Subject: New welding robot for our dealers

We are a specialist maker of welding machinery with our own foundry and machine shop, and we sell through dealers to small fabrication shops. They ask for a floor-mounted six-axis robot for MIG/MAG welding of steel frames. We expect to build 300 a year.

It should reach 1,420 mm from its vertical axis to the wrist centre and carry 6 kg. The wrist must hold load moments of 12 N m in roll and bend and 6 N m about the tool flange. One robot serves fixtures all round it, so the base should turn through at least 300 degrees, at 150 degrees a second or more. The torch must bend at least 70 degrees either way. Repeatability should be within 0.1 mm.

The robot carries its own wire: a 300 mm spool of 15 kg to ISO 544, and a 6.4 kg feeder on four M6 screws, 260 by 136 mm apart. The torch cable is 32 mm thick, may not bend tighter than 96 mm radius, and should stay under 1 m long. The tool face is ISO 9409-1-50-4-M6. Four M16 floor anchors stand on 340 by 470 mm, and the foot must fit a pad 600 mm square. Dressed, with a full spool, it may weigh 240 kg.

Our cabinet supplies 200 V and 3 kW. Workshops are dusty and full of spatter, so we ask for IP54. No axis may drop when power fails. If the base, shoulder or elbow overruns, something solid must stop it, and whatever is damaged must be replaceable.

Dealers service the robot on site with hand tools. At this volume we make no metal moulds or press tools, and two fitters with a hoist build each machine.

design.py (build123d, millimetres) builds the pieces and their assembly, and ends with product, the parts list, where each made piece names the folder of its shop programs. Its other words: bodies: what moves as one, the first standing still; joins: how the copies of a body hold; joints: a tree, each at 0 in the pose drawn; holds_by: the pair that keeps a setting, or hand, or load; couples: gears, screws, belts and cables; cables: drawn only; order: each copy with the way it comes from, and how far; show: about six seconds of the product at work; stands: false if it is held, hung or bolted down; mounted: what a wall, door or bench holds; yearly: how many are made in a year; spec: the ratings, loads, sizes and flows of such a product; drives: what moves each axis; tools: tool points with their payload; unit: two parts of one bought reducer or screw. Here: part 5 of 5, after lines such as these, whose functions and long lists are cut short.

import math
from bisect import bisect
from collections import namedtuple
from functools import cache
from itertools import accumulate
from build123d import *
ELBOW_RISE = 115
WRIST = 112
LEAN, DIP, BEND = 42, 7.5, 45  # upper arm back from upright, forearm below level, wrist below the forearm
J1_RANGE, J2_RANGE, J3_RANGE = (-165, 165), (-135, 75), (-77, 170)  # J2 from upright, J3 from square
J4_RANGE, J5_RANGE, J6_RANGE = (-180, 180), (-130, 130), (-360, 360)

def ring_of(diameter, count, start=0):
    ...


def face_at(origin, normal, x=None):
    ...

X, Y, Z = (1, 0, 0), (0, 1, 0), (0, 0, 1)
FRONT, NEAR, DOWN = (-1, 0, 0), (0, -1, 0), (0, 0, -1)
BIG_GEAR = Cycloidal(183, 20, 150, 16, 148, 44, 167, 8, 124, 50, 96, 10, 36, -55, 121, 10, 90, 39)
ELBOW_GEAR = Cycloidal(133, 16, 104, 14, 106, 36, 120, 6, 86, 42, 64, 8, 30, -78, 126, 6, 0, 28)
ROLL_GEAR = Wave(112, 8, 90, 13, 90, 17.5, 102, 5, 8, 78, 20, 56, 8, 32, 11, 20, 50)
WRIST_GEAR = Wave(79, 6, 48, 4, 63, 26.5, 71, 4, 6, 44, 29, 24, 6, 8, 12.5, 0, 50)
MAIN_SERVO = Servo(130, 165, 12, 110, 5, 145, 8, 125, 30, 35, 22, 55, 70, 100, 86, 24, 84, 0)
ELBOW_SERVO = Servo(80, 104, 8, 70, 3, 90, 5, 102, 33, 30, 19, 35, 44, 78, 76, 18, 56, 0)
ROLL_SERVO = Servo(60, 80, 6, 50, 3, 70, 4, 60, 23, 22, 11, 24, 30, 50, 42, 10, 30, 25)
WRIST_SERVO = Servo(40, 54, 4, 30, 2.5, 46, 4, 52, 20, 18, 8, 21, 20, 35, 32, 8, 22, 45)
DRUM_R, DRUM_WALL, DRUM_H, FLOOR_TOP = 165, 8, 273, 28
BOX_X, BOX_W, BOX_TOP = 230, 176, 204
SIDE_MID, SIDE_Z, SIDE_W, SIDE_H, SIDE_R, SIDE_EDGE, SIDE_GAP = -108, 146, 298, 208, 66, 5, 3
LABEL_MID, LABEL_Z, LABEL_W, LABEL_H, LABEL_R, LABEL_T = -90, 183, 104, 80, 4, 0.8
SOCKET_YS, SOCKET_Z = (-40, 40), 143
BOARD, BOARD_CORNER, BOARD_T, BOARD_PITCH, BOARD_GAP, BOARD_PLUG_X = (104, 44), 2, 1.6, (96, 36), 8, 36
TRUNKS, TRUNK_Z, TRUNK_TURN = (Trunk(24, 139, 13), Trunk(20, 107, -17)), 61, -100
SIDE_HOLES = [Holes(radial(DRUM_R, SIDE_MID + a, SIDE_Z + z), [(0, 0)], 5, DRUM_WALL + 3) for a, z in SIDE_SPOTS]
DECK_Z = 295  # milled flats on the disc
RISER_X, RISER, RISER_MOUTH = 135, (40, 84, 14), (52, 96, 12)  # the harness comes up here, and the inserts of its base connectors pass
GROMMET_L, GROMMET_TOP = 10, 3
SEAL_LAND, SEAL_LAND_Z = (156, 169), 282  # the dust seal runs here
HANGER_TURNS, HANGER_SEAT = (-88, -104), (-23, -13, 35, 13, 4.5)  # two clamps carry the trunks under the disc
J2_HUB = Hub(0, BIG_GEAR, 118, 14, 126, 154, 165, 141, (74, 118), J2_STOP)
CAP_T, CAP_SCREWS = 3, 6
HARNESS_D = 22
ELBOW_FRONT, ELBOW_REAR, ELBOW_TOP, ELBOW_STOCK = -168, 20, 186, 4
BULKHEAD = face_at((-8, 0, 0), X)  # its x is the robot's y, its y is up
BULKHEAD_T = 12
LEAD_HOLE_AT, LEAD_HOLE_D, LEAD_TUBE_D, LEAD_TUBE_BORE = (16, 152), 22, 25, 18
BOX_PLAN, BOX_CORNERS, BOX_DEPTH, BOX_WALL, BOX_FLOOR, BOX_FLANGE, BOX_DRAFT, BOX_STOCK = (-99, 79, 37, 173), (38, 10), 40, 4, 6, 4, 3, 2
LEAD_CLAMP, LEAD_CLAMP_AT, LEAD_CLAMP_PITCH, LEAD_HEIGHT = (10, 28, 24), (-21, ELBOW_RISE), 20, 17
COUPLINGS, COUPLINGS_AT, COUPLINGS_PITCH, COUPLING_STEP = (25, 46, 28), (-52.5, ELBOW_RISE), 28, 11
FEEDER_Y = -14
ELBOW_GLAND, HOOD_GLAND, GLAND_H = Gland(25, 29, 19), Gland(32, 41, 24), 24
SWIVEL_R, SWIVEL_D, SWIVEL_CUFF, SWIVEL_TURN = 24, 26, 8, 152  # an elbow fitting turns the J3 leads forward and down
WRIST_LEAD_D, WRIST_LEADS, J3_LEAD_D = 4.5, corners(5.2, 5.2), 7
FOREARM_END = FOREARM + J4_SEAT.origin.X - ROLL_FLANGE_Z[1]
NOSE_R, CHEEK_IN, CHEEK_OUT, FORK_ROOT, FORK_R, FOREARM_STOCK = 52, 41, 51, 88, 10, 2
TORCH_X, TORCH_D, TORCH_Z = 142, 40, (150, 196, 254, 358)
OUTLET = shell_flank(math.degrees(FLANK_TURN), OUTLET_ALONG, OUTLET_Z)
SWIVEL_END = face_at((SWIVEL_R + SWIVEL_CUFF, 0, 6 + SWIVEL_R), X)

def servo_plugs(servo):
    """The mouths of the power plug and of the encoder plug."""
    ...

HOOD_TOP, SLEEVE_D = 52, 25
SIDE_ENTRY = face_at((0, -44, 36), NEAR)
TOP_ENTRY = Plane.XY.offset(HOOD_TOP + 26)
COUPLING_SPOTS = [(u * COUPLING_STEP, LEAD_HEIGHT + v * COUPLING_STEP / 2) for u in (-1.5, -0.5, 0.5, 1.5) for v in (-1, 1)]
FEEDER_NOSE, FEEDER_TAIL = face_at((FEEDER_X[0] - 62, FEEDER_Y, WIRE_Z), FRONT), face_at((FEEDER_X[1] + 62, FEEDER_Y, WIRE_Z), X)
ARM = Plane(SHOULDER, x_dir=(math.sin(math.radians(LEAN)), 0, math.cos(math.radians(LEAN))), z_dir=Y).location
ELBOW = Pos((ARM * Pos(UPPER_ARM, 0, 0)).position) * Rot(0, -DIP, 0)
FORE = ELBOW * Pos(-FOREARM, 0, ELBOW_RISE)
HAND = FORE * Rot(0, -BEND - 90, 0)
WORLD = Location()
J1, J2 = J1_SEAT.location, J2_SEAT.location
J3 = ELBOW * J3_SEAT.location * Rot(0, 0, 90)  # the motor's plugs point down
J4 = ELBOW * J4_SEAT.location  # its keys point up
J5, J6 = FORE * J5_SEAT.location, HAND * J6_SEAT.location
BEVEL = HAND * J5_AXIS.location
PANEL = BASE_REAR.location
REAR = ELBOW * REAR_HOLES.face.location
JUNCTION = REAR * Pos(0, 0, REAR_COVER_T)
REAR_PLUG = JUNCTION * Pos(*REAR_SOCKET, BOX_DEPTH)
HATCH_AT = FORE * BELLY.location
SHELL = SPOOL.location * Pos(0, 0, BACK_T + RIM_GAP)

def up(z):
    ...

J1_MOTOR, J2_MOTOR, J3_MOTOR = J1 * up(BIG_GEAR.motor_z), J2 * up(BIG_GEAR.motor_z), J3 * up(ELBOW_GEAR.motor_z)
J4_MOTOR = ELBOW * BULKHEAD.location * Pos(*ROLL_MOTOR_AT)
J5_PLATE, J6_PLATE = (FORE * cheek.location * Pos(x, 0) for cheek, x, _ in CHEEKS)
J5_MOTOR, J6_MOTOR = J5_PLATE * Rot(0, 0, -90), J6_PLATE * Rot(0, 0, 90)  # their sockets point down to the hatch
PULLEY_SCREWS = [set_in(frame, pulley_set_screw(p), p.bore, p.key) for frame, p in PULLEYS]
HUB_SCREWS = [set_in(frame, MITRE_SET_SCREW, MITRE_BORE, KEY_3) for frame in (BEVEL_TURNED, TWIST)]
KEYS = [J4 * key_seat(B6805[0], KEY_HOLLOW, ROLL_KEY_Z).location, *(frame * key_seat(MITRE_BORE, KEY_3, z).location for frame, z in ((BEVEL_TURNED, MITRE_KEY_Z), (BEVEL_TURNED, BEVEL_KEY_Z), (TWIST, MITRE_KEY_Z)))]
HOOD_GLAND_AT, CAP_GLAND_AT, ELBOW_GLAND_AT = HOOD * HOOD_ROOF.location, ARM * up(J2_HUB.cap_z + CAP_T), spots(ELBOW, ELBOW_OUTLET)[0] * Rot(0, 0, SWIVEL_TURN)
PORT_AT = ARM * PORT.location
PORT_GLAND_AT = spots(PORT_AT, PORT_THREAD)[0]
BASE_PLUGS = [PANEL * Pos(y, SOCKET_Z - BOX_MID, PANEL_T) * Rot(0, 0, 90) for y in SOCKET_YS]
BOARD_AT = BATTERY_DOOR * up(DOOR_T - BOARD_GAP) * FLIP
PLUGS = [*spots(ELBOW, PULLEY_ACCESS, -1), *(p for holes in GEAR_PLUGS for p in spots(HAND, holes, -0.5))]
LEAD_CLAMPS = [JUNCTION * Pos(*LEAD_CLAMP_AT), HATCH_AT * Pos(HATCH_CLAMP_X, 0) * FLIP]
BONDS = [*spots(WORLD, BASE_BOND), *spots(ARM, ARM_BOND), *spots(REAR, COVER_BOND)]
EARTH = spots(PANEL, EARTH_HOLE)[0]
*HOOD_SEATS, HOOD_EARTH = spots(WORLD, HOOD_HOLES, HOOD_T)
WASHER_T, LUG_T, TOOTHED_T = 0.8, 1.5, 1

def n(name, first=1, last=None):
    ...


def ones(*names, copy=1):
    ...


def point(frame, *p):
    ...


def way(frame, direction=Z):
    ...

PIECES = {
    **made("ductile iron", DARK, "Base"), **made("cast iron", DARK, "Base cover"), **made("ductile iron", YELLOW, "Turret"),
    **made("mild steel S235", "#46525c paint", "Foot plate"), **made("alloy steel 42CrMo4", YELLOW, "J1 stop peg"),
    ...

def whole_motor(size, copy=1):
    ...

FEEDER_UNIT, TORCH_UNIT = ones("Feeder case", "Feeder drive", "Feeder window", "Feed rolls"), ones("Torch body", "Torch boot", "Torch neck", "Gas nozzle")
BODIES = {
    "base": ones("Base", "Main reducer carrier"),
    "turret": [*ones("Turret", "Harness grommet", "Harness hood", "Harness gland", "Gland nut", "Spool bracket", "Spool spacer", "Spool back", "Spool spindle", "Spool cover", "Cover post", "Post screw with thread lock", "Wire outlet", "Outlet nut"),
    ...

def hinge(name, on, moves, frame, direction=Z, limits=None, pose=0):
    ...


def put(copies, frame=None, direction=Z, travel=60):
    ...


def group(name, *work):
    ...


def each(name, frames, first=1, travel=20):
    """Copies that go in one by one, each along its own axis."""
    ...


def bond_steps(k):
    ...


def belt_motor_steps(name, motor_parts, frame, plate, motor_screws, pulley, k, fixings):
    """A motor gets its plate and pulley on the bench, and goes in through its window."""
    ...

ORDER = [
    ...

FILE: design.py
    # The twist shaft's bearing is pressed in by its outer ring, with a sleeve, before the reducer plugs onto the shaft.
    group("twist shaft", put("Twist shaft-1"), put(ones("Twist bearing inner", "Twist bearing outer"), HAND, Z, 40), put("Gear shim-2", HAND, DOWN, 20), put("Key-4", KEYS[3], Z, 6),
          put("Mitre gear-2", HAND, DOWN, 20), put("Hub set screw with thread lock-2", HUB_SCREWS[1], Z, 20)),
    put("Wrist body-1", FORE, FRONT, 120), put(ones("Wrist reducer case", "Wrist flexspline", "Wrist wave generator"), J5, DOWN, 40), put(n("Wrist case screw", 1, 6), J5, DOWN, 20), put(n("Bend output screw", 1, 6), BEVEL, Z, 90),
    put("@twist shaft", HAND, Z, 70), put("Circlip-1", HAND, Z, 40), put(ones("Wrist reducer case", "Wrist flexspline", "Wrist wave generator", copy=2), HAND, Z, 25), put(n("Wrist case screw", 7, 12), HAND, Z, 30),
    group("bevel bearings", put("Bevel cartridge-1"), put("Bevel lip seal-1", BEVEL, Z, 20)),
    group("bevel cartridge", put("Bevel shaft-1"), put(ones("Bevel bearing inner", "Bevel bearing outer"), BEVEL, Z, 55), put("@bevel bearings", BEVEL, Z, 55),
          put(ones("Bevel bearing inner", "Bevel bearing outer", copy=2), BEVEL, Z, 25), put("Gear shim-1", BEVEL, DOWN, 20), put(n("Key", 2, 3), KEYS[1], Z, 6),
          put("Mitre gear-1", BEVEL, DOWN, 20), put("Hub set screw with thread lock-1", HUB_SCREWS[0], Z, 20)),
    put("@bevel cartridge", BEVEL, Z, 60), put(n("Cartridge screw", 1, 4), BEVEL, Z, 40), put(ones("Cheek bearing inner", "Cheek bearing outer"), BEVEL, Z, 35), *each("Screw plug with thread sealant", PLUGS[1:], 2, 12),
    put("Wrist pulley 24-1", J5, DOWN, 20), put("Pulley set screw with thread lock-3", PULLEY_SCREWS[2], Z, 25), put("Wrist pulley 16-2", BEVEL, Z, 20), put("Pulley set screw with thread lock-5", PULLEY_SCREWS[4], Z, 20),
    *belt_motor_steps("J5 motor", whole_motor("Wrist"), J5_MOTOR, "Wrist motor plate-1", n("Wrist motor screw", 1, 2), "Wrist pulley 16-1", 4, (5, 7)),
    *belt_motor_steps("J6 motor", whole_motor("Wrist", 2), J6_MOTOR, "Wrist motor plate-2", n("Wrist motor screw", 3, 4), "Wrist pulley 16-3", 6, (8, 10)),
    {"put": ones("J5 belt", "J6 belt"), "in_place": "wound"},  # slipped on likewise
    put("Tool flange-1", HAND, Z, 20), put(n("Twist output screw with thread lock", 1, 6), HAND, Z, 25), put("Tool pin-1", HAND, Z, 15),
    group("hatch", put("Forearm hatch-1"), put("Lead clamp-2", HATCH_AT, DOWN, 15), put(n("Lead clamp screw", 5, 6), HATCH_AT, Z, 15)), put("@hatch", HATCH_AT, Z, 40), put(n("Hatch screw", 1, 4), HATCH_AT, Z, 20),
    put("J5 belt cover-1", J5_PLATE, Z, 35), put(n("Belt cover screw", 1, 4), J5_PLATE, Z, 40), put("J6 belt cover-1", J6_PLATE, Z, 35), put(n("Belt cover screw", 5, 8), J6_PLATE, Z, 40),
    group("elbow cover", put("Elbow cover-1"), put(ones("Lead clamp", "Lead couplings"), REAR, Z, 20), put(n("Lead clamp screw", 1, 4), REAR, DOWN, 15), *bond_steps(3)),
    group("junction box", put("Junction box-1"), put("Elbow connector-1", REAR, Z, 20), put(n("Connector screw", 1, 4), REAR, Z, 12)),
    put("Lead tube-1", REAR, Z, 45), put("@elbow cover", REAR, Z, 40), put("@junction box", REAR, Z, 40), put(n("Elbow cover screw", 1, 5), REAR, Z, 120),
    # The arm harness is drawn through the shoulder cap, the arm and its plate with its contacts crimped on; they are then clicked into the elbow connector's insert.
    group("harness plate", put("Harness plate-1"), put("Conduit gland-1", PORT_AT, Z, 20)), put("@harness plate", PORT_AT, Z, 20), put(n("Harness plate screw", 1, 4), PORT_AT, Z, 25),
    group("shoulder cap", put("Shoulder cap-1"), put("Harness gland-2", ARM, Z, 20), put("Gland nut-2", ARM, DOWN, 15)), put("@shoulder cap", ARM, Z, 20), put("Elbow cap-1", ARM, Z, 20), put(n("Cover screw", 11, 22), ARM, Z, 20),
    # The rest of the loom goes on finished: its base inserts pass down the riser, the trunks are laid into their opened clamps through the side window, and all else is split or slotted.
    put("Harness grommet-1", WORLD, Z, 20), group("hood", put("Harness hood-1"), put("Harness gland-1", WORLD, Z, 20), put("Gland nut-1", WORLD, DOWN, 15)), put("@hood", WORLD, Z, 40),
    put("Earth lug-3", WORLD, Z, 15), put(n("Cover screw", 7, 10), WORLD, Z, 15),
    group("panel", put("Connector panel-1"), put(n("Base connector", 1, 2), PANEL, Z, 20), put(n("Small screw", 1, 8), PANEL, Z, 15),
          put("Earth lug-1", PANEL, Z, 10), put("Earth screw-1", PANEL, Z, 20), put("Earth lug-2", PANEL, DOWN, 15), put("Earth nut-1", PANEL, DOWN, 15)),
    put("@panel", PANEL, Z, 30), put(n("Cover screw", 1, 6), PANEL, Z, 15),
    group("battery door", put("Battery door-1"), put(n("Standoff", 1, 4), PANEL, Z, 15), put("Battery board-1", BOARD_AT, Z, 15), put(n("Board screw", 1, 4), BOARD_AT, Z, 15)),
    put("@battery door", PANEL, Z, 40), put(n("Small screw", 9, 10), PANEL, Z, 15),
    put("Base cover-1", Rot(0, 0, SIDE_MID), X, 120), *(step for name in ("Toothed washer", "Side screw") for step in each(name, [holes.face.location for holes in SIDE_HOLES])), put("Rating plate-1", Rot(0, 0, LABEL_MID), X, 20),
    put("Feeder bracket-1", ELBOW, Z, 30), put(n("Pad screw with thread lock", 1, 4), ELBOW, Z, 60), put(FEEDER_UNIT, ELBOW, Z, 30), put(n("Feeder screw", 1, 4), ELBOW, Z, 30),
    *({"put": n("Lock nut", k, k + 1), "path": [[14 * v for v in way(ELBOW, DOWN)], [0, side * 70, 0]]} for k, side in ((3, -1), (5, 1))),
    group("spool bracket", put("Spool bracket-1"), put("Warning sign-1", SHELL, Z, 20), put("Spool spacer-1", SHELL, Z, 20), put("Spool back-1", SHELL, Z, 20), put(ones("Spool spindle", "Spool hub"), SHELL, Z, 20), put(n("Spindle screw", 1, 3), SHELL, DOWN, 55),
          put(n("Locating screw", 1, 2), SHELL, Z, 20), put(n("Lock nut", 1, 2), SHELL, DOWN, 15), put("Cover post-1", SHELL, Z, 20), put("Post screw with thread lock-1", SHELL, DOWN, 20)),
    put("@spool bracket", SHELL, Z, 120), put(n("Bracket screw with thread lock", 1, 3), WORLD, Z, 30), put("Wire spool-1", SHELL, Z, 130), put("Spool nut-1", SHELL, Z, 25),
    group("spool cover", put("Spool cover-1"), put("Wire outlet-1", SHELL * OUTLET.location, Z, 15), put("Outlet nut-1", SHELL * OUTLET.location, DOWN, 10)), put("@spool cover", SHELL, Z, 150), put(n("Cover knob", 1, 2), SHELL, Z, 20),
    group("torch bracket", put("Torch bracket-1"), put(n("Clamp dowel", 1, 2), HAND, X, 15)), put("@torch bracket", HAND, Z, 20), put(n("Tool flange screw", 1, 4), HAND, Z, 25),
    put("Torch clamp-1", HAND, X, 20), put(n("Torch bracket screw", 1, 2), HAND, FRONT, 25),
    put(TORCH_UNIT, HAND, Z, 110), put(n("Clamp screw", 1, 2), HAND, NEAR, 50),
    put(n("Anchor stud", 1, 4), WORLD, DOWN, 70), *(put(n(name, 1, 4), WORLD, Z, 60) for name in ("Anchor washer", "Anchor nut")),
]

FRAMES = {"base": WORLD, "turret": WORLD, "upper arm": ARM, "elbow": ELBOW, "forearm": FORE, "flange": HAND}


def on(body, *points):
    """Points of a cable's way in the frame of the link that carries them."""
    return [(body, Vector(point(FRAMES[body], *p)), None) for p in points]


def leaves(body, frame, z=0):
    return [(body, (frame * up(z)).position, Vector(way(frame)))]


def enters(body, frame, z=0):
    return [(body, (frame * up(z)).position, -Vector(way(frame)))]


def heading(body, frame, *stations):
    """Points of a cable's way, each with its direction."""
    return [(body, (frame * Pos(*p)).position, Vector(way(frame, direction)).normalized()) for p, direction in stations]


def cable(diameter, finish, *runs):
    stations = [s for run in runs for s in run]
    aim = lambda k: stations[k][2] or ((stations[k + 1][1] - stations[k][1]).normalized() + (stations[k][1] - stations[k - 1][1]).normalized()).normalized()
    return {"d": diameter, "finish": finish, "through": [[body, [round(v, 1) for v in p], [round(v, 3) for v in aim(k)]] for k, (body, p, _) in enumerate(stations)]}


def plug(frame, servo, k):
    return frame * servo_plugs(servo)[k].location


def round_column(body, radius, sense, *stations):
    """Stations (degrees, height, slope) round the J1 column; sense is 1 or -1 for the way round, and 0 for straight up."""
    return [s for turn, z, slope in stations for s in heading(body, Rot(0, 0, turn), ((radius, 0, z), (0, sense, slope)))]


def trunk(socket, run, down, rise):
    """From a base connector down to the floor, round the column in a rolling loop, whose upper run hangs in the turret's clamps, and up through the turret."""
    low, high = TRUNK_Z, SEAL_LAND_Z - TRUNK_Z + FLOOR_TOP
    bend = math.degrees((high - low) / 2 / run.radius)
    return cable(run.d, "black rubber", enters("base", socket, -3), heading("base", WORLD, *down), round_column("base", run.radius, -1, *((turn, low, 0) for turn in range(TRUNK_TURN + 5, -200, -34))),
                 round_column("base", run.radius, 0, (-197 - bend, (low + high) / 2, 1)), round_column("turret", run.radius, 1, *((turn, high, 0) for turn in (-197, -165, -132, *HANGER_TURNS[::-1]))),
                 heading("turret", WORLD, *rise), *(leaves("turret", Pos(RISER_X, run.y, DECK_Z + z)) for z in (-GROMMET_L, GROMMET_TOP)))


def breakout(k, x, y):
    """Where a lead leaves the sheath of its trunk, over the turret's grommet; x and y are its place in the bundle."""
    return leaves("turret", Pos(RISER_X + x, TRUNKS[k].y + y, DECK_Z + GROMMET_TOP))


# The leads of the arm harness: diameter, finish, trunk, place in that trunk, and turn round the thickest, which lies in the middle.
ARM_EARTH = (4, "green rubber", 0, (0, -4.3), 157.5)
ARM_LEADS = [(J3_LEAD_D, "orange rubber", 0, (0, 6.8), None), *((WRIST_LEAD_D, "orange rubber", 0, place, turn) for place, turn in (((4.6, -7.2), 22.5), ((0, -8.5), 67.5), ((-4.6, -7.2), 112.5))),
             *((WRIST_LEAD_D, "green rubber", 1, place, turn) for place, turn in (((-5, 2.6), 202.5), ((0, 1.4), 247.5), ((0, 6), 292.5), ((5, 2.6), 337.5)))]


def in_bundle(turn):
    return Pos(0, 0) if turn is None else Pos(*ring_of(J3_LEAD_D + WRIST_LEAD_D + 0.3, 1, turn)[0])


def onward(diameter, finish, k, place, turn):
    """A lead of the arm harness, from its trunk to its place in the new sheath."""
    return cable(diameter, finish, breakout(k, *place), leaves("turret", HOOD_GLAND_AT * in_bundle(turn), -8))


def up_the_arm(diameter, finish, _trunk, _place, turn):
    """The same lead inside the upper arm, from the gland in the shoulder cap, over the output screws, to the gland in the near face."""
    x, y, z = (ARM.inverse() * PORT_GLAND_AT).position
    stations = (((0, 0, J2_HUB.cap_z + 5), 180), ((26, 0, 144), 90), ((150, 0, 140), 94), ((x - 45, y, z + 53), 92), ((x, y, z + 8), 180), ((x, y, z - GLAND_H), 180))
    return cable(diameter, finish, *(leaves("upper arm", ARM * Pos(*p) * Rot(0, pitch, 0) * in_bundle(turn)) for p, pitch in stations))


def to_lug(body, frame, direction):
    return heading(body, frame, (tuple(Vector(direction) * -4 + Vector(0, 0, LUG_T)), direction))


def coupling(u, w, end):
    """One end of a coupling in the junction box, looking out of it: 1 toward the cable tube, -1 toward the connector."""
    return JUNCTION * face_at((COUPLINGS_AT[0] + end * COUPLINGS[0] / 2, COUPLINGS_AT[1] + u, w), (end, 0, 0)).location


def elbow_port(u, v):
    return JUNCTION * Pos(u, v, BOX_DEPTH - 3)


def tail(u, w):
    """The loose cores from a coupling to the far end of the elbow connector, so long that the box lifts clear of the couplings."""
    x, v, row = COUPLINGS_AT[0] - COUPLINGS[0] / 2, COUPLINGS_AT[1] + u, 1.5 - u / COUPLING_STEP
    back, port = 155.5 + 2.9 * row, 12.5 - 0.4 * w
    return cable(3, "black rubber", leaves("elbow", coupling(u, w, -1)), heading("elbow", JUNCTION, ((x - 12 - 4 * row, (back + v) / 2, w), Y), ((x, back, w), X), ((port - 30, back - 2, w), (1, -0.2, 0))),
                 leaves("elbow", elbow_port(port, back - 14)))


def wrist_lead(k, frame, which):
    """From its coupling through a clamp and the J4 tube, in two slack turns along the forearm to the second clamp, and on to a wrist motor."""
    (u, v), socket, half = WRIST_LEADS[k], plug(frame, WRIST_SERVO, which), LEAD_CLAMP[0] / 2
    coil = [((400 - 25 * j, 1.3 * u + (20 - 6 * (j == 0)) * math.cos(a), 1.3 * v + 20 * math.sin(a)), (-0.8 - (j in (0, 7)), -math.sin(a), math.cos(a))) for j, a in enumerate(j * math.pi / 2 for j in range(8))]
    mouth = (FORE.inverse() * socket).position
    loop = [((mouth.X + 11, 0.4 * mouth.Y, -41), FRONT), ((mouth.X - 4.5, 0.9 * mouth.Y, -26), (0, mouth.Y / 90, 1))] * (mouth.Y < 0)
    return cable(WRIST_LEAD_D, "orange rubber" if which == 0 else "green rubber", leaves("elbow", coupling(math.copysign(COUPLING_STEP / 2, v), LEAD_HEIGHT + math.copysign(COUPLING_STEP / 2, u), 1)),
                 heading("elbow", LEAD_CLAMPS[0], *(((x, v, LEAD_HEIGHT + u), X) for x in (-half, half))), enters("elbow", JUNCTION * Pos(u, ELBOW_RISE + v, 0)),
                 heading("forearm", FORE, ((FOREARM_END - 6, u, v), FRONT), *coil), heading("forearm", LEAD_CLAMPS[1], *(((x, u, LEAD_HEIGHT + v), FRONT) for x in (half, -half))),
                 heading("forearm", FORE, *loop), enters("forearm", socket))


def through_tube(u, v):
    """A lead's run along the lead tube, at its place in it."""
    y, z = LEAD_HOLE_AT[0] + u, LEAD_HOLE_AT[1] + v
    return heading("elbow", ELBOW, *(((x, y, z), FRONT) for x in (ELBOW_REAR, BULKHEAD.origin.X - BULKHEAD_T)))


def roll_lead(which, w, place):
    """A flying lead of the J4 motor, with the spare length that lets the motor come out."""
    x = (ELBOW.inverse() * plug(J4_MOTOR, ROLL_SERVO, which)).position.X
    return cable(WRIST_LEAD_D, "orange rubber" if which == 0 else "green rubber", leaves("elbow", coupling(1.5 * COUPLING_STEP, w, 1)), heading("elbow", JUNCTION, ((-16, 138 + place[1], w / 2 + 11), (1, 0.3, 0.25 - 0.25 * which))), through_tube(*place),
                 heading("elbow", ELBOW, ((x + 24, 14, 159 + 2 * which), (-1, -0.2, 0)), ((x, -10, 152), (0, -1, -0.5))), enters("elbow", plug(J4_MOTOR, ROLL_SERVO, which)))


def through_swivel(side):
    return [*leaves("elbow", ELBOW_GLAND_AT * Pos(0, side), -8), *leaves("elbow", ELBOW_GLAND_AT * Pos(0, side), 6), *(s for z in (-SWIVEL_CUFF, 0) for s in leaves("elbow", ELBOW_GLAND_AT * Pos(0, side) * SWIVEL_END.location, z))]


def j3_lead(diameter, finish, w, place, side):
    """From its coupling round the wrist leads, through the lead tube, and past the shaft guard to the gland."""
    return cable(diameter, finish, leaves("elbow", coupling(-1.5 * COUPLING_STEP, w, 1)), heading("elbow", JUNCTION, ((-16, 96, w + 2), (1, 0, 0.1)), ((22, 124, 0.6 * w + 15), (0.28, 0.94, -0.2))), through_tube(*place),
                 heading("elbow", ELBOW, ((-78, 35, 124 + side), (-0.9, 0.1, -0.42))), through_swivel(side))


def over_motor(diameter, which, side):
    """From the end of their conduit the J3 leads lie over the motor, which carries the loop, and turn up into its plugs."""
    socket = plug(J3_MOTOR, ELBOW_SERVO, which)
    y = (ELBOW.inverse() * socket).position.Y
    return cable(diameter, "black rubber", leaves("elbow", J3_LOOP_END * Pos(side, 0)),
                 heading("elbow", ELBOW, ((20, side - 136, 66), (0.4, 0, -0.9)), ((46, y, -15), (0.15, 0, -1)), ((50, y, -ELBOW_SERVO.plug_out), DOWN), ((25, y, -ELBOW_SERVO.plug_out - 25), FRONT)), enters("elbow", socket))


# Rails, all from the controller's cabinet, which holds the amplifiers and the two-channel stop circuit (a stop cuts the drives and drops the brakes):
#   motors, three phases of 200 V and earth each, by the near base connector: J1 and J2 9 A (27 peak) on three contacts a phase, J3 4.2 A (13 peak) on two, J4 1.5 A, J5 and J6 1 A on one: 33 contacts and the earth;
#   brakes, 24 V, 2.5 A in all, from the brake relays, on 7 contacts of the same connector and in the motors' power leads;
#   encoders, 5 V, 0.6 A in all, with an RS-485 pair each, by the far base connector; 3.6 V, 0.2 mA, from the battery board keeps their counts.
# The harness is one loom of single leads that run uncut from the base inserts to the plugs of J1 and J2 and to the elbow connector; couplings in the junction box feed J3 to J6.
#   power trunk, 24 over a bundle of 22: J1 and J2 10 each, J3 7, J4 to J6 4.5 each, two earth leads of 4;
#   encoder trunk, 20 over 17: J1 and J2 7 each, J3 to J6 4.5 each;
#   arm harness, 22 over 16.5: the eight leads of J3 to J6 and the upper arm's earth lead.
# The wrist leads are torsion cable for 360 degrees a metre; J4 twists them over the 600 mm between their two clamps.
# The earth core and the cell's bonding lead meet on the panel's stud. Straps go on to bare seats on the base, the hood, the upper arm and the elbow cover,
# and each motor's lead earths the link that carries it.
# Welding current (350 A), gas and the feeder's 24 V come from the power source to the feeder's rear sockets; the torch cable carries them on, with the wire and the shock sensor's pair.
SLEEVE = "#c3cdd6 rubber"
# At the elbow the arm harness and the J3 leads run in conduits. Loose quilted wraps ride on these against the spatter: nothing holds them, and they crease as the conduits bend.
ARM_WRAP_D, J3_WRAP_D, J3_CONDUIT_D = 40, 44, 22
ARM_LOOP = leaves("upper arm", PORT_GLAND_AT, GLAND_H + 26) + heading("elbow", ELBOW, ((18, -40, -155), (0.53, 0.83, -0.15)), ((113, 9, 24), (-0.35, -0.61, 0.71)))
J3_LOOP_END = ELBOW * face_at((-32, -134, 76), (0.63, 0, 0.77), Y).location
J3_LOOP = heading("elbow", ELBOW, ((-194, 66, 53), (-0.62, -0.61, -0.49)), ((-196, -41, -60), (0.59, -0.67, -0.46)), ((-60, -134, 22), (0.23, 0.02, 0.98))) + leaves("elbow", J3_LOOP_END)
CONDUIT_END = heading("elbow", ELBOW, ((190, FEEDER_Y, 292), (-0.87, -0.12, 0.48))) + enters("elbow", ELBOW * FEEDER_TAIL.location)
CABLES = [
    *(cable(20, "black rubber", leaves("base", socket * TOP_ENTRY.location, -8), on("base", (420, 0.8 * y, SOCKET_Z - 28)), leaves("base", face_at((680, 0.6 * y, 10), X).location)) for socket, y in zip(BASE_PLUGS, SOCKET_YS)),
    trunk(BASE_PLUGS[0], TRUNKS[0], [((151, -54, 118), (-0.8, -0.35, -0.45)), ((89, -99, 74), (-0.7, -0.55, -0.45))], [((100, -99, 211), (0.5, 0.77, -0.4)), ((129, -24, 216), (0.18, 0.83, 0.53))]),
    trunk(BASE_PLUGS[1], TRUNKS[1], [((145, 9, 127), (-0.75, -0.6, -0.3)), ((74, -78, 73), (-0.7, -0.6, -0.45))], [((64, -92, 230), (0.7, 0.5, -0.5)), ((115, -41, 229), (0.55, 0.65, 0.5))]),
    cable(4, "green rubber", enters("base", BASE_PLUGS[0] * Pos(-20, -10), -3), on("base", (212, -20, 122)), heading("base", WORLD, ((BOX_X - LUG_T, 0, 102), (1, 0, -0.7)))),
    cable(6, "green rubber", heading("base", EARTH, ((0, -5, LUG_T), (0, -1, 1.2))), on("base", (275, 0, 66), (335, 20, 22)), leaves("base", face_at((440, 66, 3), X).location)),
    cable(4, "green rubber", heading("base", EARTH, ((3, -3, LUG_T), (1, -0.5, 0.3))), heading("base", WORLD, ((239, 24, 90), Y), ((239, 80, 91), Y), ((224, 95, 92), FRONT)), to_lug("base", BONDS[0], FRONT)),
    cable(3, "red rubber", leaves("base", BOARD_AT * Pos(BOARD_PLUG_X, 0, BOARD_T)), on("base", (202, 42, 76), (202, 50, 108)), leaves("base", BASE_PLUGS[1] * Pos(-22, -10, -3))),
    cable(4, "green rubber", breakout(0, -5.5, 7), heading("turret", WORLD, ((131, 35, 326), (0, 0.8, 0.6)), ((107, 64, 319), (-0.7, -0.15, -0.7))), heading("turret", HOOD_EARTH, ((0, 4, LUG_T), (0, -1, -0.5)))),
    cable(10, "orange rubber", breakout(0, 5.5, 0), heading("turret", WORLD, ((150, 0, 329), (0.3, -0.75, 0.6)), ((155, -47, 339), (0, -1, 0.2))), on("turret", (156, -80, 382), (150, -54, 434), (124, -10, 457)),
          enters("turret", plug(J1_MOTOR, MAIN_SERVO, 0))),
    cable(7, "black rubber", breakout(1, 3.6, -3.2), heading("turret", WORLD, ((139, -37, 330), (0, -0.7, 0.75))), on("turret", (139, -70, 376), (138, -60, 440), (122, -18, 486)), enters("turret", plug(J1_MOTOR, MAIN_SERVO, 1))),
    cable(10, "black rubber", breakout(0, -5.5, 0), heading("turret", WORLD, ((121, 4, 326), (-0.35, -0.65, 0.7)), ((115, -43, 339), NEAR)), on("turret", (86, -86, 352), (20, -106, 380), (-44, -138, 426)),
          enters("turret", plug(J2_MOTOR, MAIN_SERVO, 0))),
    cable(7, "black rubber", breakout(1, -3.6, -3.2), heading("turret", WORLD, ((127, -44, 329), (-0.25, -0.9, 0.4))), on("turret", (98, -92, 338), (20, -124, 366), (-40, -152, 408), (-72, -172, 431)),
          enters("turret", plug(J2_MOTOR, MAIN_SERVO, 1))),
    *(onward(*lead) for lead in (*ARM_LEADS, ARM_EARTH)),
    # The loop ends on the J2 axis, so that the arm's swing only twists it.
    cable(HARNESS_D, "black rubber", leaves("turret", HOOD_GLAND_AT, -8), leaves("turret", HOOD_GLAND_AT, GLAND_H),
          heading("turret", WORLD, ((150, 22, 425), (0.4, 0.67, 0.6)), ((124, 233, 390), (-0.8, 0.6, -0.17)), ((-98, 280, 420), (-0.98, 0, 0.2))),
          enters("upper arm", CAP_GLAND_AT, GLAND_H), enters("upper arm", CAP_GLAND_AT, 5 - CAP_T)),
    *(up_the_arm(*lead) for lead in ARM_LEADS),
    cable(4, "green rubber", enters("upper arm", CAP_GLAND_AT * in_bundle(180 - ARM_EARTH[4]), 5 - CAP_T), heading("upper arm", ARM, ((2, 6, 138), (-0.2, 0, -1))), heading("upper arm", BONDS[1], ((4, 0, LUG_T), (-1, 0, -0.3)))),
    cable(SLEEVE_D, SLEEVE, leaves("upper arm", PORT_GLAND_AT, GLAND_H), ARM_LOOP, enters("elbow", REAR_PLUG * SIDE_ENTRY.location)), cable(ARM_WRAP_D, SLEEVE, ARM_LOOP),
    # The earth lead lies in a long loop, like the couplings' tails.
    cable(4, "green rubber", enters("elbow", elbow_port(-4, 128)),
          heading("elbow", JUNCTION, ((-7, 119, 23), (-0.3, -0.85, -0.4)), ((-19, 95, 28), (-0.5, -0.85, 0.1)), ((-59, 89, 25), (-0.55, 0, -0.85)), ((-60, 89, 11), (0.45, 0, -0.9)), ((-24, 87, 8), (1, 0, 0.3))),
          heading("elbow", BONDS[2], ((-4, 0, LUG_T), (1, 0, -0.4)))),
    j3_lead(J3_LEAD_D, "orange rubber", COUPLING_SPOTS[1][1], (3.6, 3), -3), j3_lead(WRIST_LEAD_D, "green rubber", COUPLING_SPOTS[0][1], (3.6, -4), 4),
    cable(J3_CONDUIT_D, SLEEVE, through_swivel(0)[-1:], J3_LOOP), cable(J3_WRAP_D, SLEEVE, J3_LOOP), over_motor(J3_LEAD_D, 0, 3), over_motor(WRIST_LEAD_D, 1, -4),
    *(tail(*spot) for spot in COUPLING_SPOTS),
    roll_lead(0, COUPLING_SPOTS[6][1], (-3.6, -3)), roll_lead(1, COUPLING_SPOTS[7][1], (-3.6, 3)),
    wrist_lead(0, J6_MOTOR, 1), wrist_lead(1, J6_MOTOR, 0), wrist_lead(3, J5_MOTOR, 0), wrist_lead(2, J5_MOTOR, 1),

    cable(12, "black rubber", leaves("turret", SHELL * OUTLET.location, 40),
          heading("turret", WORLD, ((614, -77, 738), (0.54, 0.83, -0.16)), ((822, 265, 667), (0.51, 0.85, 0.12)), ((857, 380, 757), (-0.16, 0.44, 0.88)), ((799, 380, 874), (-0.63, -0.42, 0.65))),
          heading("elbow", ELBOW, ((327, 72, 146), (-0.63, -0.68, 0.38))), CONDUIT_END),
    cable(22, "black rubber", CONDUIT_END),  # the sleeve that keeps the wire conduit from kinking at the feeder
    *(cable(diameter, "black rubber", leaves("elbow", ELBOW * FEEDER_TAIL.location * Pos(y, -52, -26)), on("elbow", (126, y + 4, 214), (144, y / 2 + 26, 110)),
            on("turret", (360, y / 2 + 10, 780), (396, y / 2 - 90, 590), (530, y / 3 - 130, 480)), leaves("turret", face_at((700, y / 3 - 130, 500), (0.94, 0, 0.34), Y).location)) for diameter, y in ((20, -28), (12, 28))),
    # The torch cable's arch leans to the far side, which gives it the length that J5 asks for.
    cable(32, "#10161e rubber", leaves("elbow", ELBOW * FEEDER_NOSE.location), heading("forearm", FORE, ((251, 11, 229), (-0.73, 0.36, 0.58)), ((96, 185, 297), (-0.84, 0.49, -0.22)), ((-91, 115, 180), (-0.43, -0.79, -0.44))),
          leaves("flange", HAND * Pos(TORCH_X, 0, TORCH_Z[0]))),
]

product = {
    "name": "Six-axis arc welding robot",
    "yearly": 300,
    "pieces": PIECES,
    "bodies": BODIES,
    "joins": [["Rating plate-1", "Base cover-1", "glue"], ["Warning sign-1", "Spool bracket-1", "glue"], ["Warning sign-2", "Elbow housing-1", "glue"], ["J1 dust seal-1", "Base-1", "glue"], ["Tool pin-1", "Tool flange-1", "press"], ["Cable tube-1", "Roll flange-1", "press"],
              *([s, "Battery door-1", "press"] for s in n("Standoff", 1, 4)), *([s, "Turret-1", "press"] for s in n("Main lip seal", 1, 2)), ["Elbow lip seal-1", "Elbow housing-1", "press"],
              # The two thin bearings are tight on their outer rings only; their inner rings slide on, with retaining compound.
              ["Roll bearing inner-1", "Roll drive shaft-1", "glue"], ["Roll bearing outer-1", "Elbow housing-1", "press"],
              ["Cheek bearing inner-1", "Bevel cartridge-1", "glue"], ["Cheek bearing outer-1", "Forearm-1", "press"], ["Bevel lip seal-1", "Bevel cartridge-1", "press"],
              *([*ones("Main dowel", "Main reducer carrier", copy=k), "press"] for k in (1, 2)), ["Dowel-1", "Elbow reducer carrier-1", "press"], ["Dowel-2", "Forearm-1", "press"],
              ["Twist bearing inner-1", "Twist shaft-1", "press"], ["Twist bearing outer-1", "Wrist body-1", "press"],
              *([s, "Bevel shaft-1", "press"] for s in n("Bevel bearing inner", 1, 2)), *([s, "Bevel cartridge-1", "press"] for s in n("Bevel bearing outer", 1, 2)),
              *([s, "Torch bracket-1", "press"] for s in n("Clamp dowel", 1, 2)), ["Torch body-1", "Torch clamp-1", "clamp"], ["Harness grommet-1", "Turret-1", "press"],
              ["Feeder window-1", "Feeder case-1", "glue"]],  # the feeder is bought with its window in
    # The ranges are the bare arm's, and J1 to J3 meet their buffers just past them. With feeder and torch on, the controller's interference zones hold
    # J3 under 135 once J2 leans back more than 15, under 105 once it leans back more than 55, and the torch off base, turret and floor.
    # They hold J5 within 80 either way, where the torch cable still leaves its boot on a radius of 120 (it needs 96) and clears the forearm;
    # J5 goes on to 115 only while J6 holds the torch 60 or more from the inside of the bend.
    "joints": [hinge("J1", "base", "turret", J1, DOWN, J1_RANGE), hinge("J2", "turret", "upper arm", J2, Z, J2_RANGE, LEAN), hinge("J3", "upper arm", "elbow", J3, Z, J3_RANGE, -LEAN - DIP),
               hinge("J4", "elbow", "forearm", J4, Z, J4_RANGE), hinge("J5", "forearm", "wrist", J5, Z, J5_RANGE, -BEND), hinge("J6", "wrist", "flange", J6, Z, J6_RANGE),
               hinge("J1 rotor", "turret", "J1 rotor", J1_MOTOR, DOWN), hinge("J2 rotor", "turret", "J2 rotor", J2_MOTOR), hinge("J3 rotor", "elbow", "J3 rotor", J3_MOTOR),
               hinge("J4 input", "elbow", "J4 input", J4), hinge("J4 rotor", "elbow", "J4 rotor", J4_MOTOR, DOWN),
               hinge("J5 input", "forearm", "J5 input", J5), hinge("J5 rotor", "forearm", "J5 rotor", J5_MOTOR, DOWN),
               hinge("J6 input", "wrist", "J6 input", J6), hinge("J6 bevel", "wrist", "J6 bevel", BEVEL * up(CHEEK_IN)), hinge("J6 rotor", "forearm", "J6 rotor", J6_MOTOR),
               {**hinge("spool", "turret", "spool", SHELL * up(60)), "holds_by": ones("Spool spindle", "Spool hub")}],
    "couples": [{"follows": "J1 rotor", "drive": "J1", "ratio": -BIG_GEAR.ratio, "between": ones("Main input gear", "Main reducer carrier"), "unit": True},
                {"follows": "J2 rotor", "drive": "J2", "ratio": BIG_GEAR.ratio, "between": ones("Main input gear", "Main reducer carrier", copy=2), "unit": True},
                {"follows": "J3 rotor", "drive": "J3", "ratio": -ELBOW_GEAR.ratio, "between": ones("Elbow input gear", "Elbow reducer carrier"), "unit": True},
                {"follows": "J4 input", "drive": "J4", "ratio": -ROLL_GEAR.ratio, "between": ones("Roll wave generator", "Roll flexspline"), "unit": True},
                {"follows": "J4 rotor", "drive": "J4 input", "between": ones("Roll pulley 20", "Roll pulley 30"), "belt": "J4 belt-1"},
                {"follows": "J5 input", "drive": "J5", "ratio": -WRIST_GEAR.ratio, "between": ones("Wrist wave generator", "Wrist flexspline"), "unit": True},
                {"follows": "J5 rotor", "drive": "J5 input", "between": ones("Wrist pulley 16", "Wrist pulley 24"), "belt": "J5 belt-1"},
                {"follows": "J6 input", "drive": "J6", "ratio": -WRIST_GEAR.ratio, "between": ones("Wrist wave generator", "Wrist flexspline", copy=2), "unit": True},
                {"follows": "J6 bevel", "drive": "J6 input", "ratio": -1, "between": n("Mitre gear", 1, 2)},
                {"follows": "J6 rotor", "drive": "J6 bevel", "between": ["Wrist pulley 16-3", "Wrist pulley 16-2"], "belt": "J6 belt-1"}],
    "drives": [{"joint": "J1", "by": ones("Main motor stator", "Main motor rotor"), "rated": 580, "peak": 1500, "speed": 175, "brake": True},
               {"joint": "J2", "by": ones("Main motor stator", "Main motor rotor", copy=2), "rated": 580, "peak": 1500, "speed": 175, "brake": True},
               {"joint": "J3", "by": ones("Elbow motor stator", "Elbow motor rotor"), "rated": 240, "peak": 610, "speed": 185, "brake": True},
               {"joint": "J4", "by": ones("Roll motor stator", "Roll motor rotor"), "rated": 35, "peak": 95, "speed": 330, "brake": True},
               {"joint": "J5", "by": ones("Wrist motor stator", "Wrist motor rotor"), "rated": 16, "peak": 34, "speed": 360, "brake": True},
               {"joint": "J6", "by": ones("Wrist motor stator", "Wrist motor rotor", copy=2), "rated": 11, "peak": 32, "speed": 600, "brake": True, "with": "J5"}],
    "tools": [{"on": "Tool flange-1", "at": point(HAND, 0, 0, WRIST), "payload_kg": 6}],
    "cables": CABLES,
    "order": ORDER,
    "show": [{"move": {"J1": 35, "J2": 6, "J3": 14}, "seconds": 1},
             {"move": {"J1": 20, "J2": -34, "J3": 42, "J4": 25, "J5": -12, "J6": -30}, "seconds": 1.2},
             {"move": {"J1": -20, "J2": -34, "J3": 42, "J4": -25, "J5": -12, "J6": 30}, "seconds": 2, "steady": True},
             {"move": {"J1": -35, "J2": -10, "J3": 30, "J4": 0, "J5": 120, "J6": 0}, "seconds": 1},
             {"move": {"J1": 0, "J2": 0, "J3": 0, "J4": 0, "J5": 0, "J6": 0}, "seconds": 1.2}],
    "stands": False,
    "mounted": ["Foot plate-1", *n("Anchor stud", 1, 4)],
    "spec": {"grams": 205000, "volts": 200, "watts": 3000, "ip": 54},
}
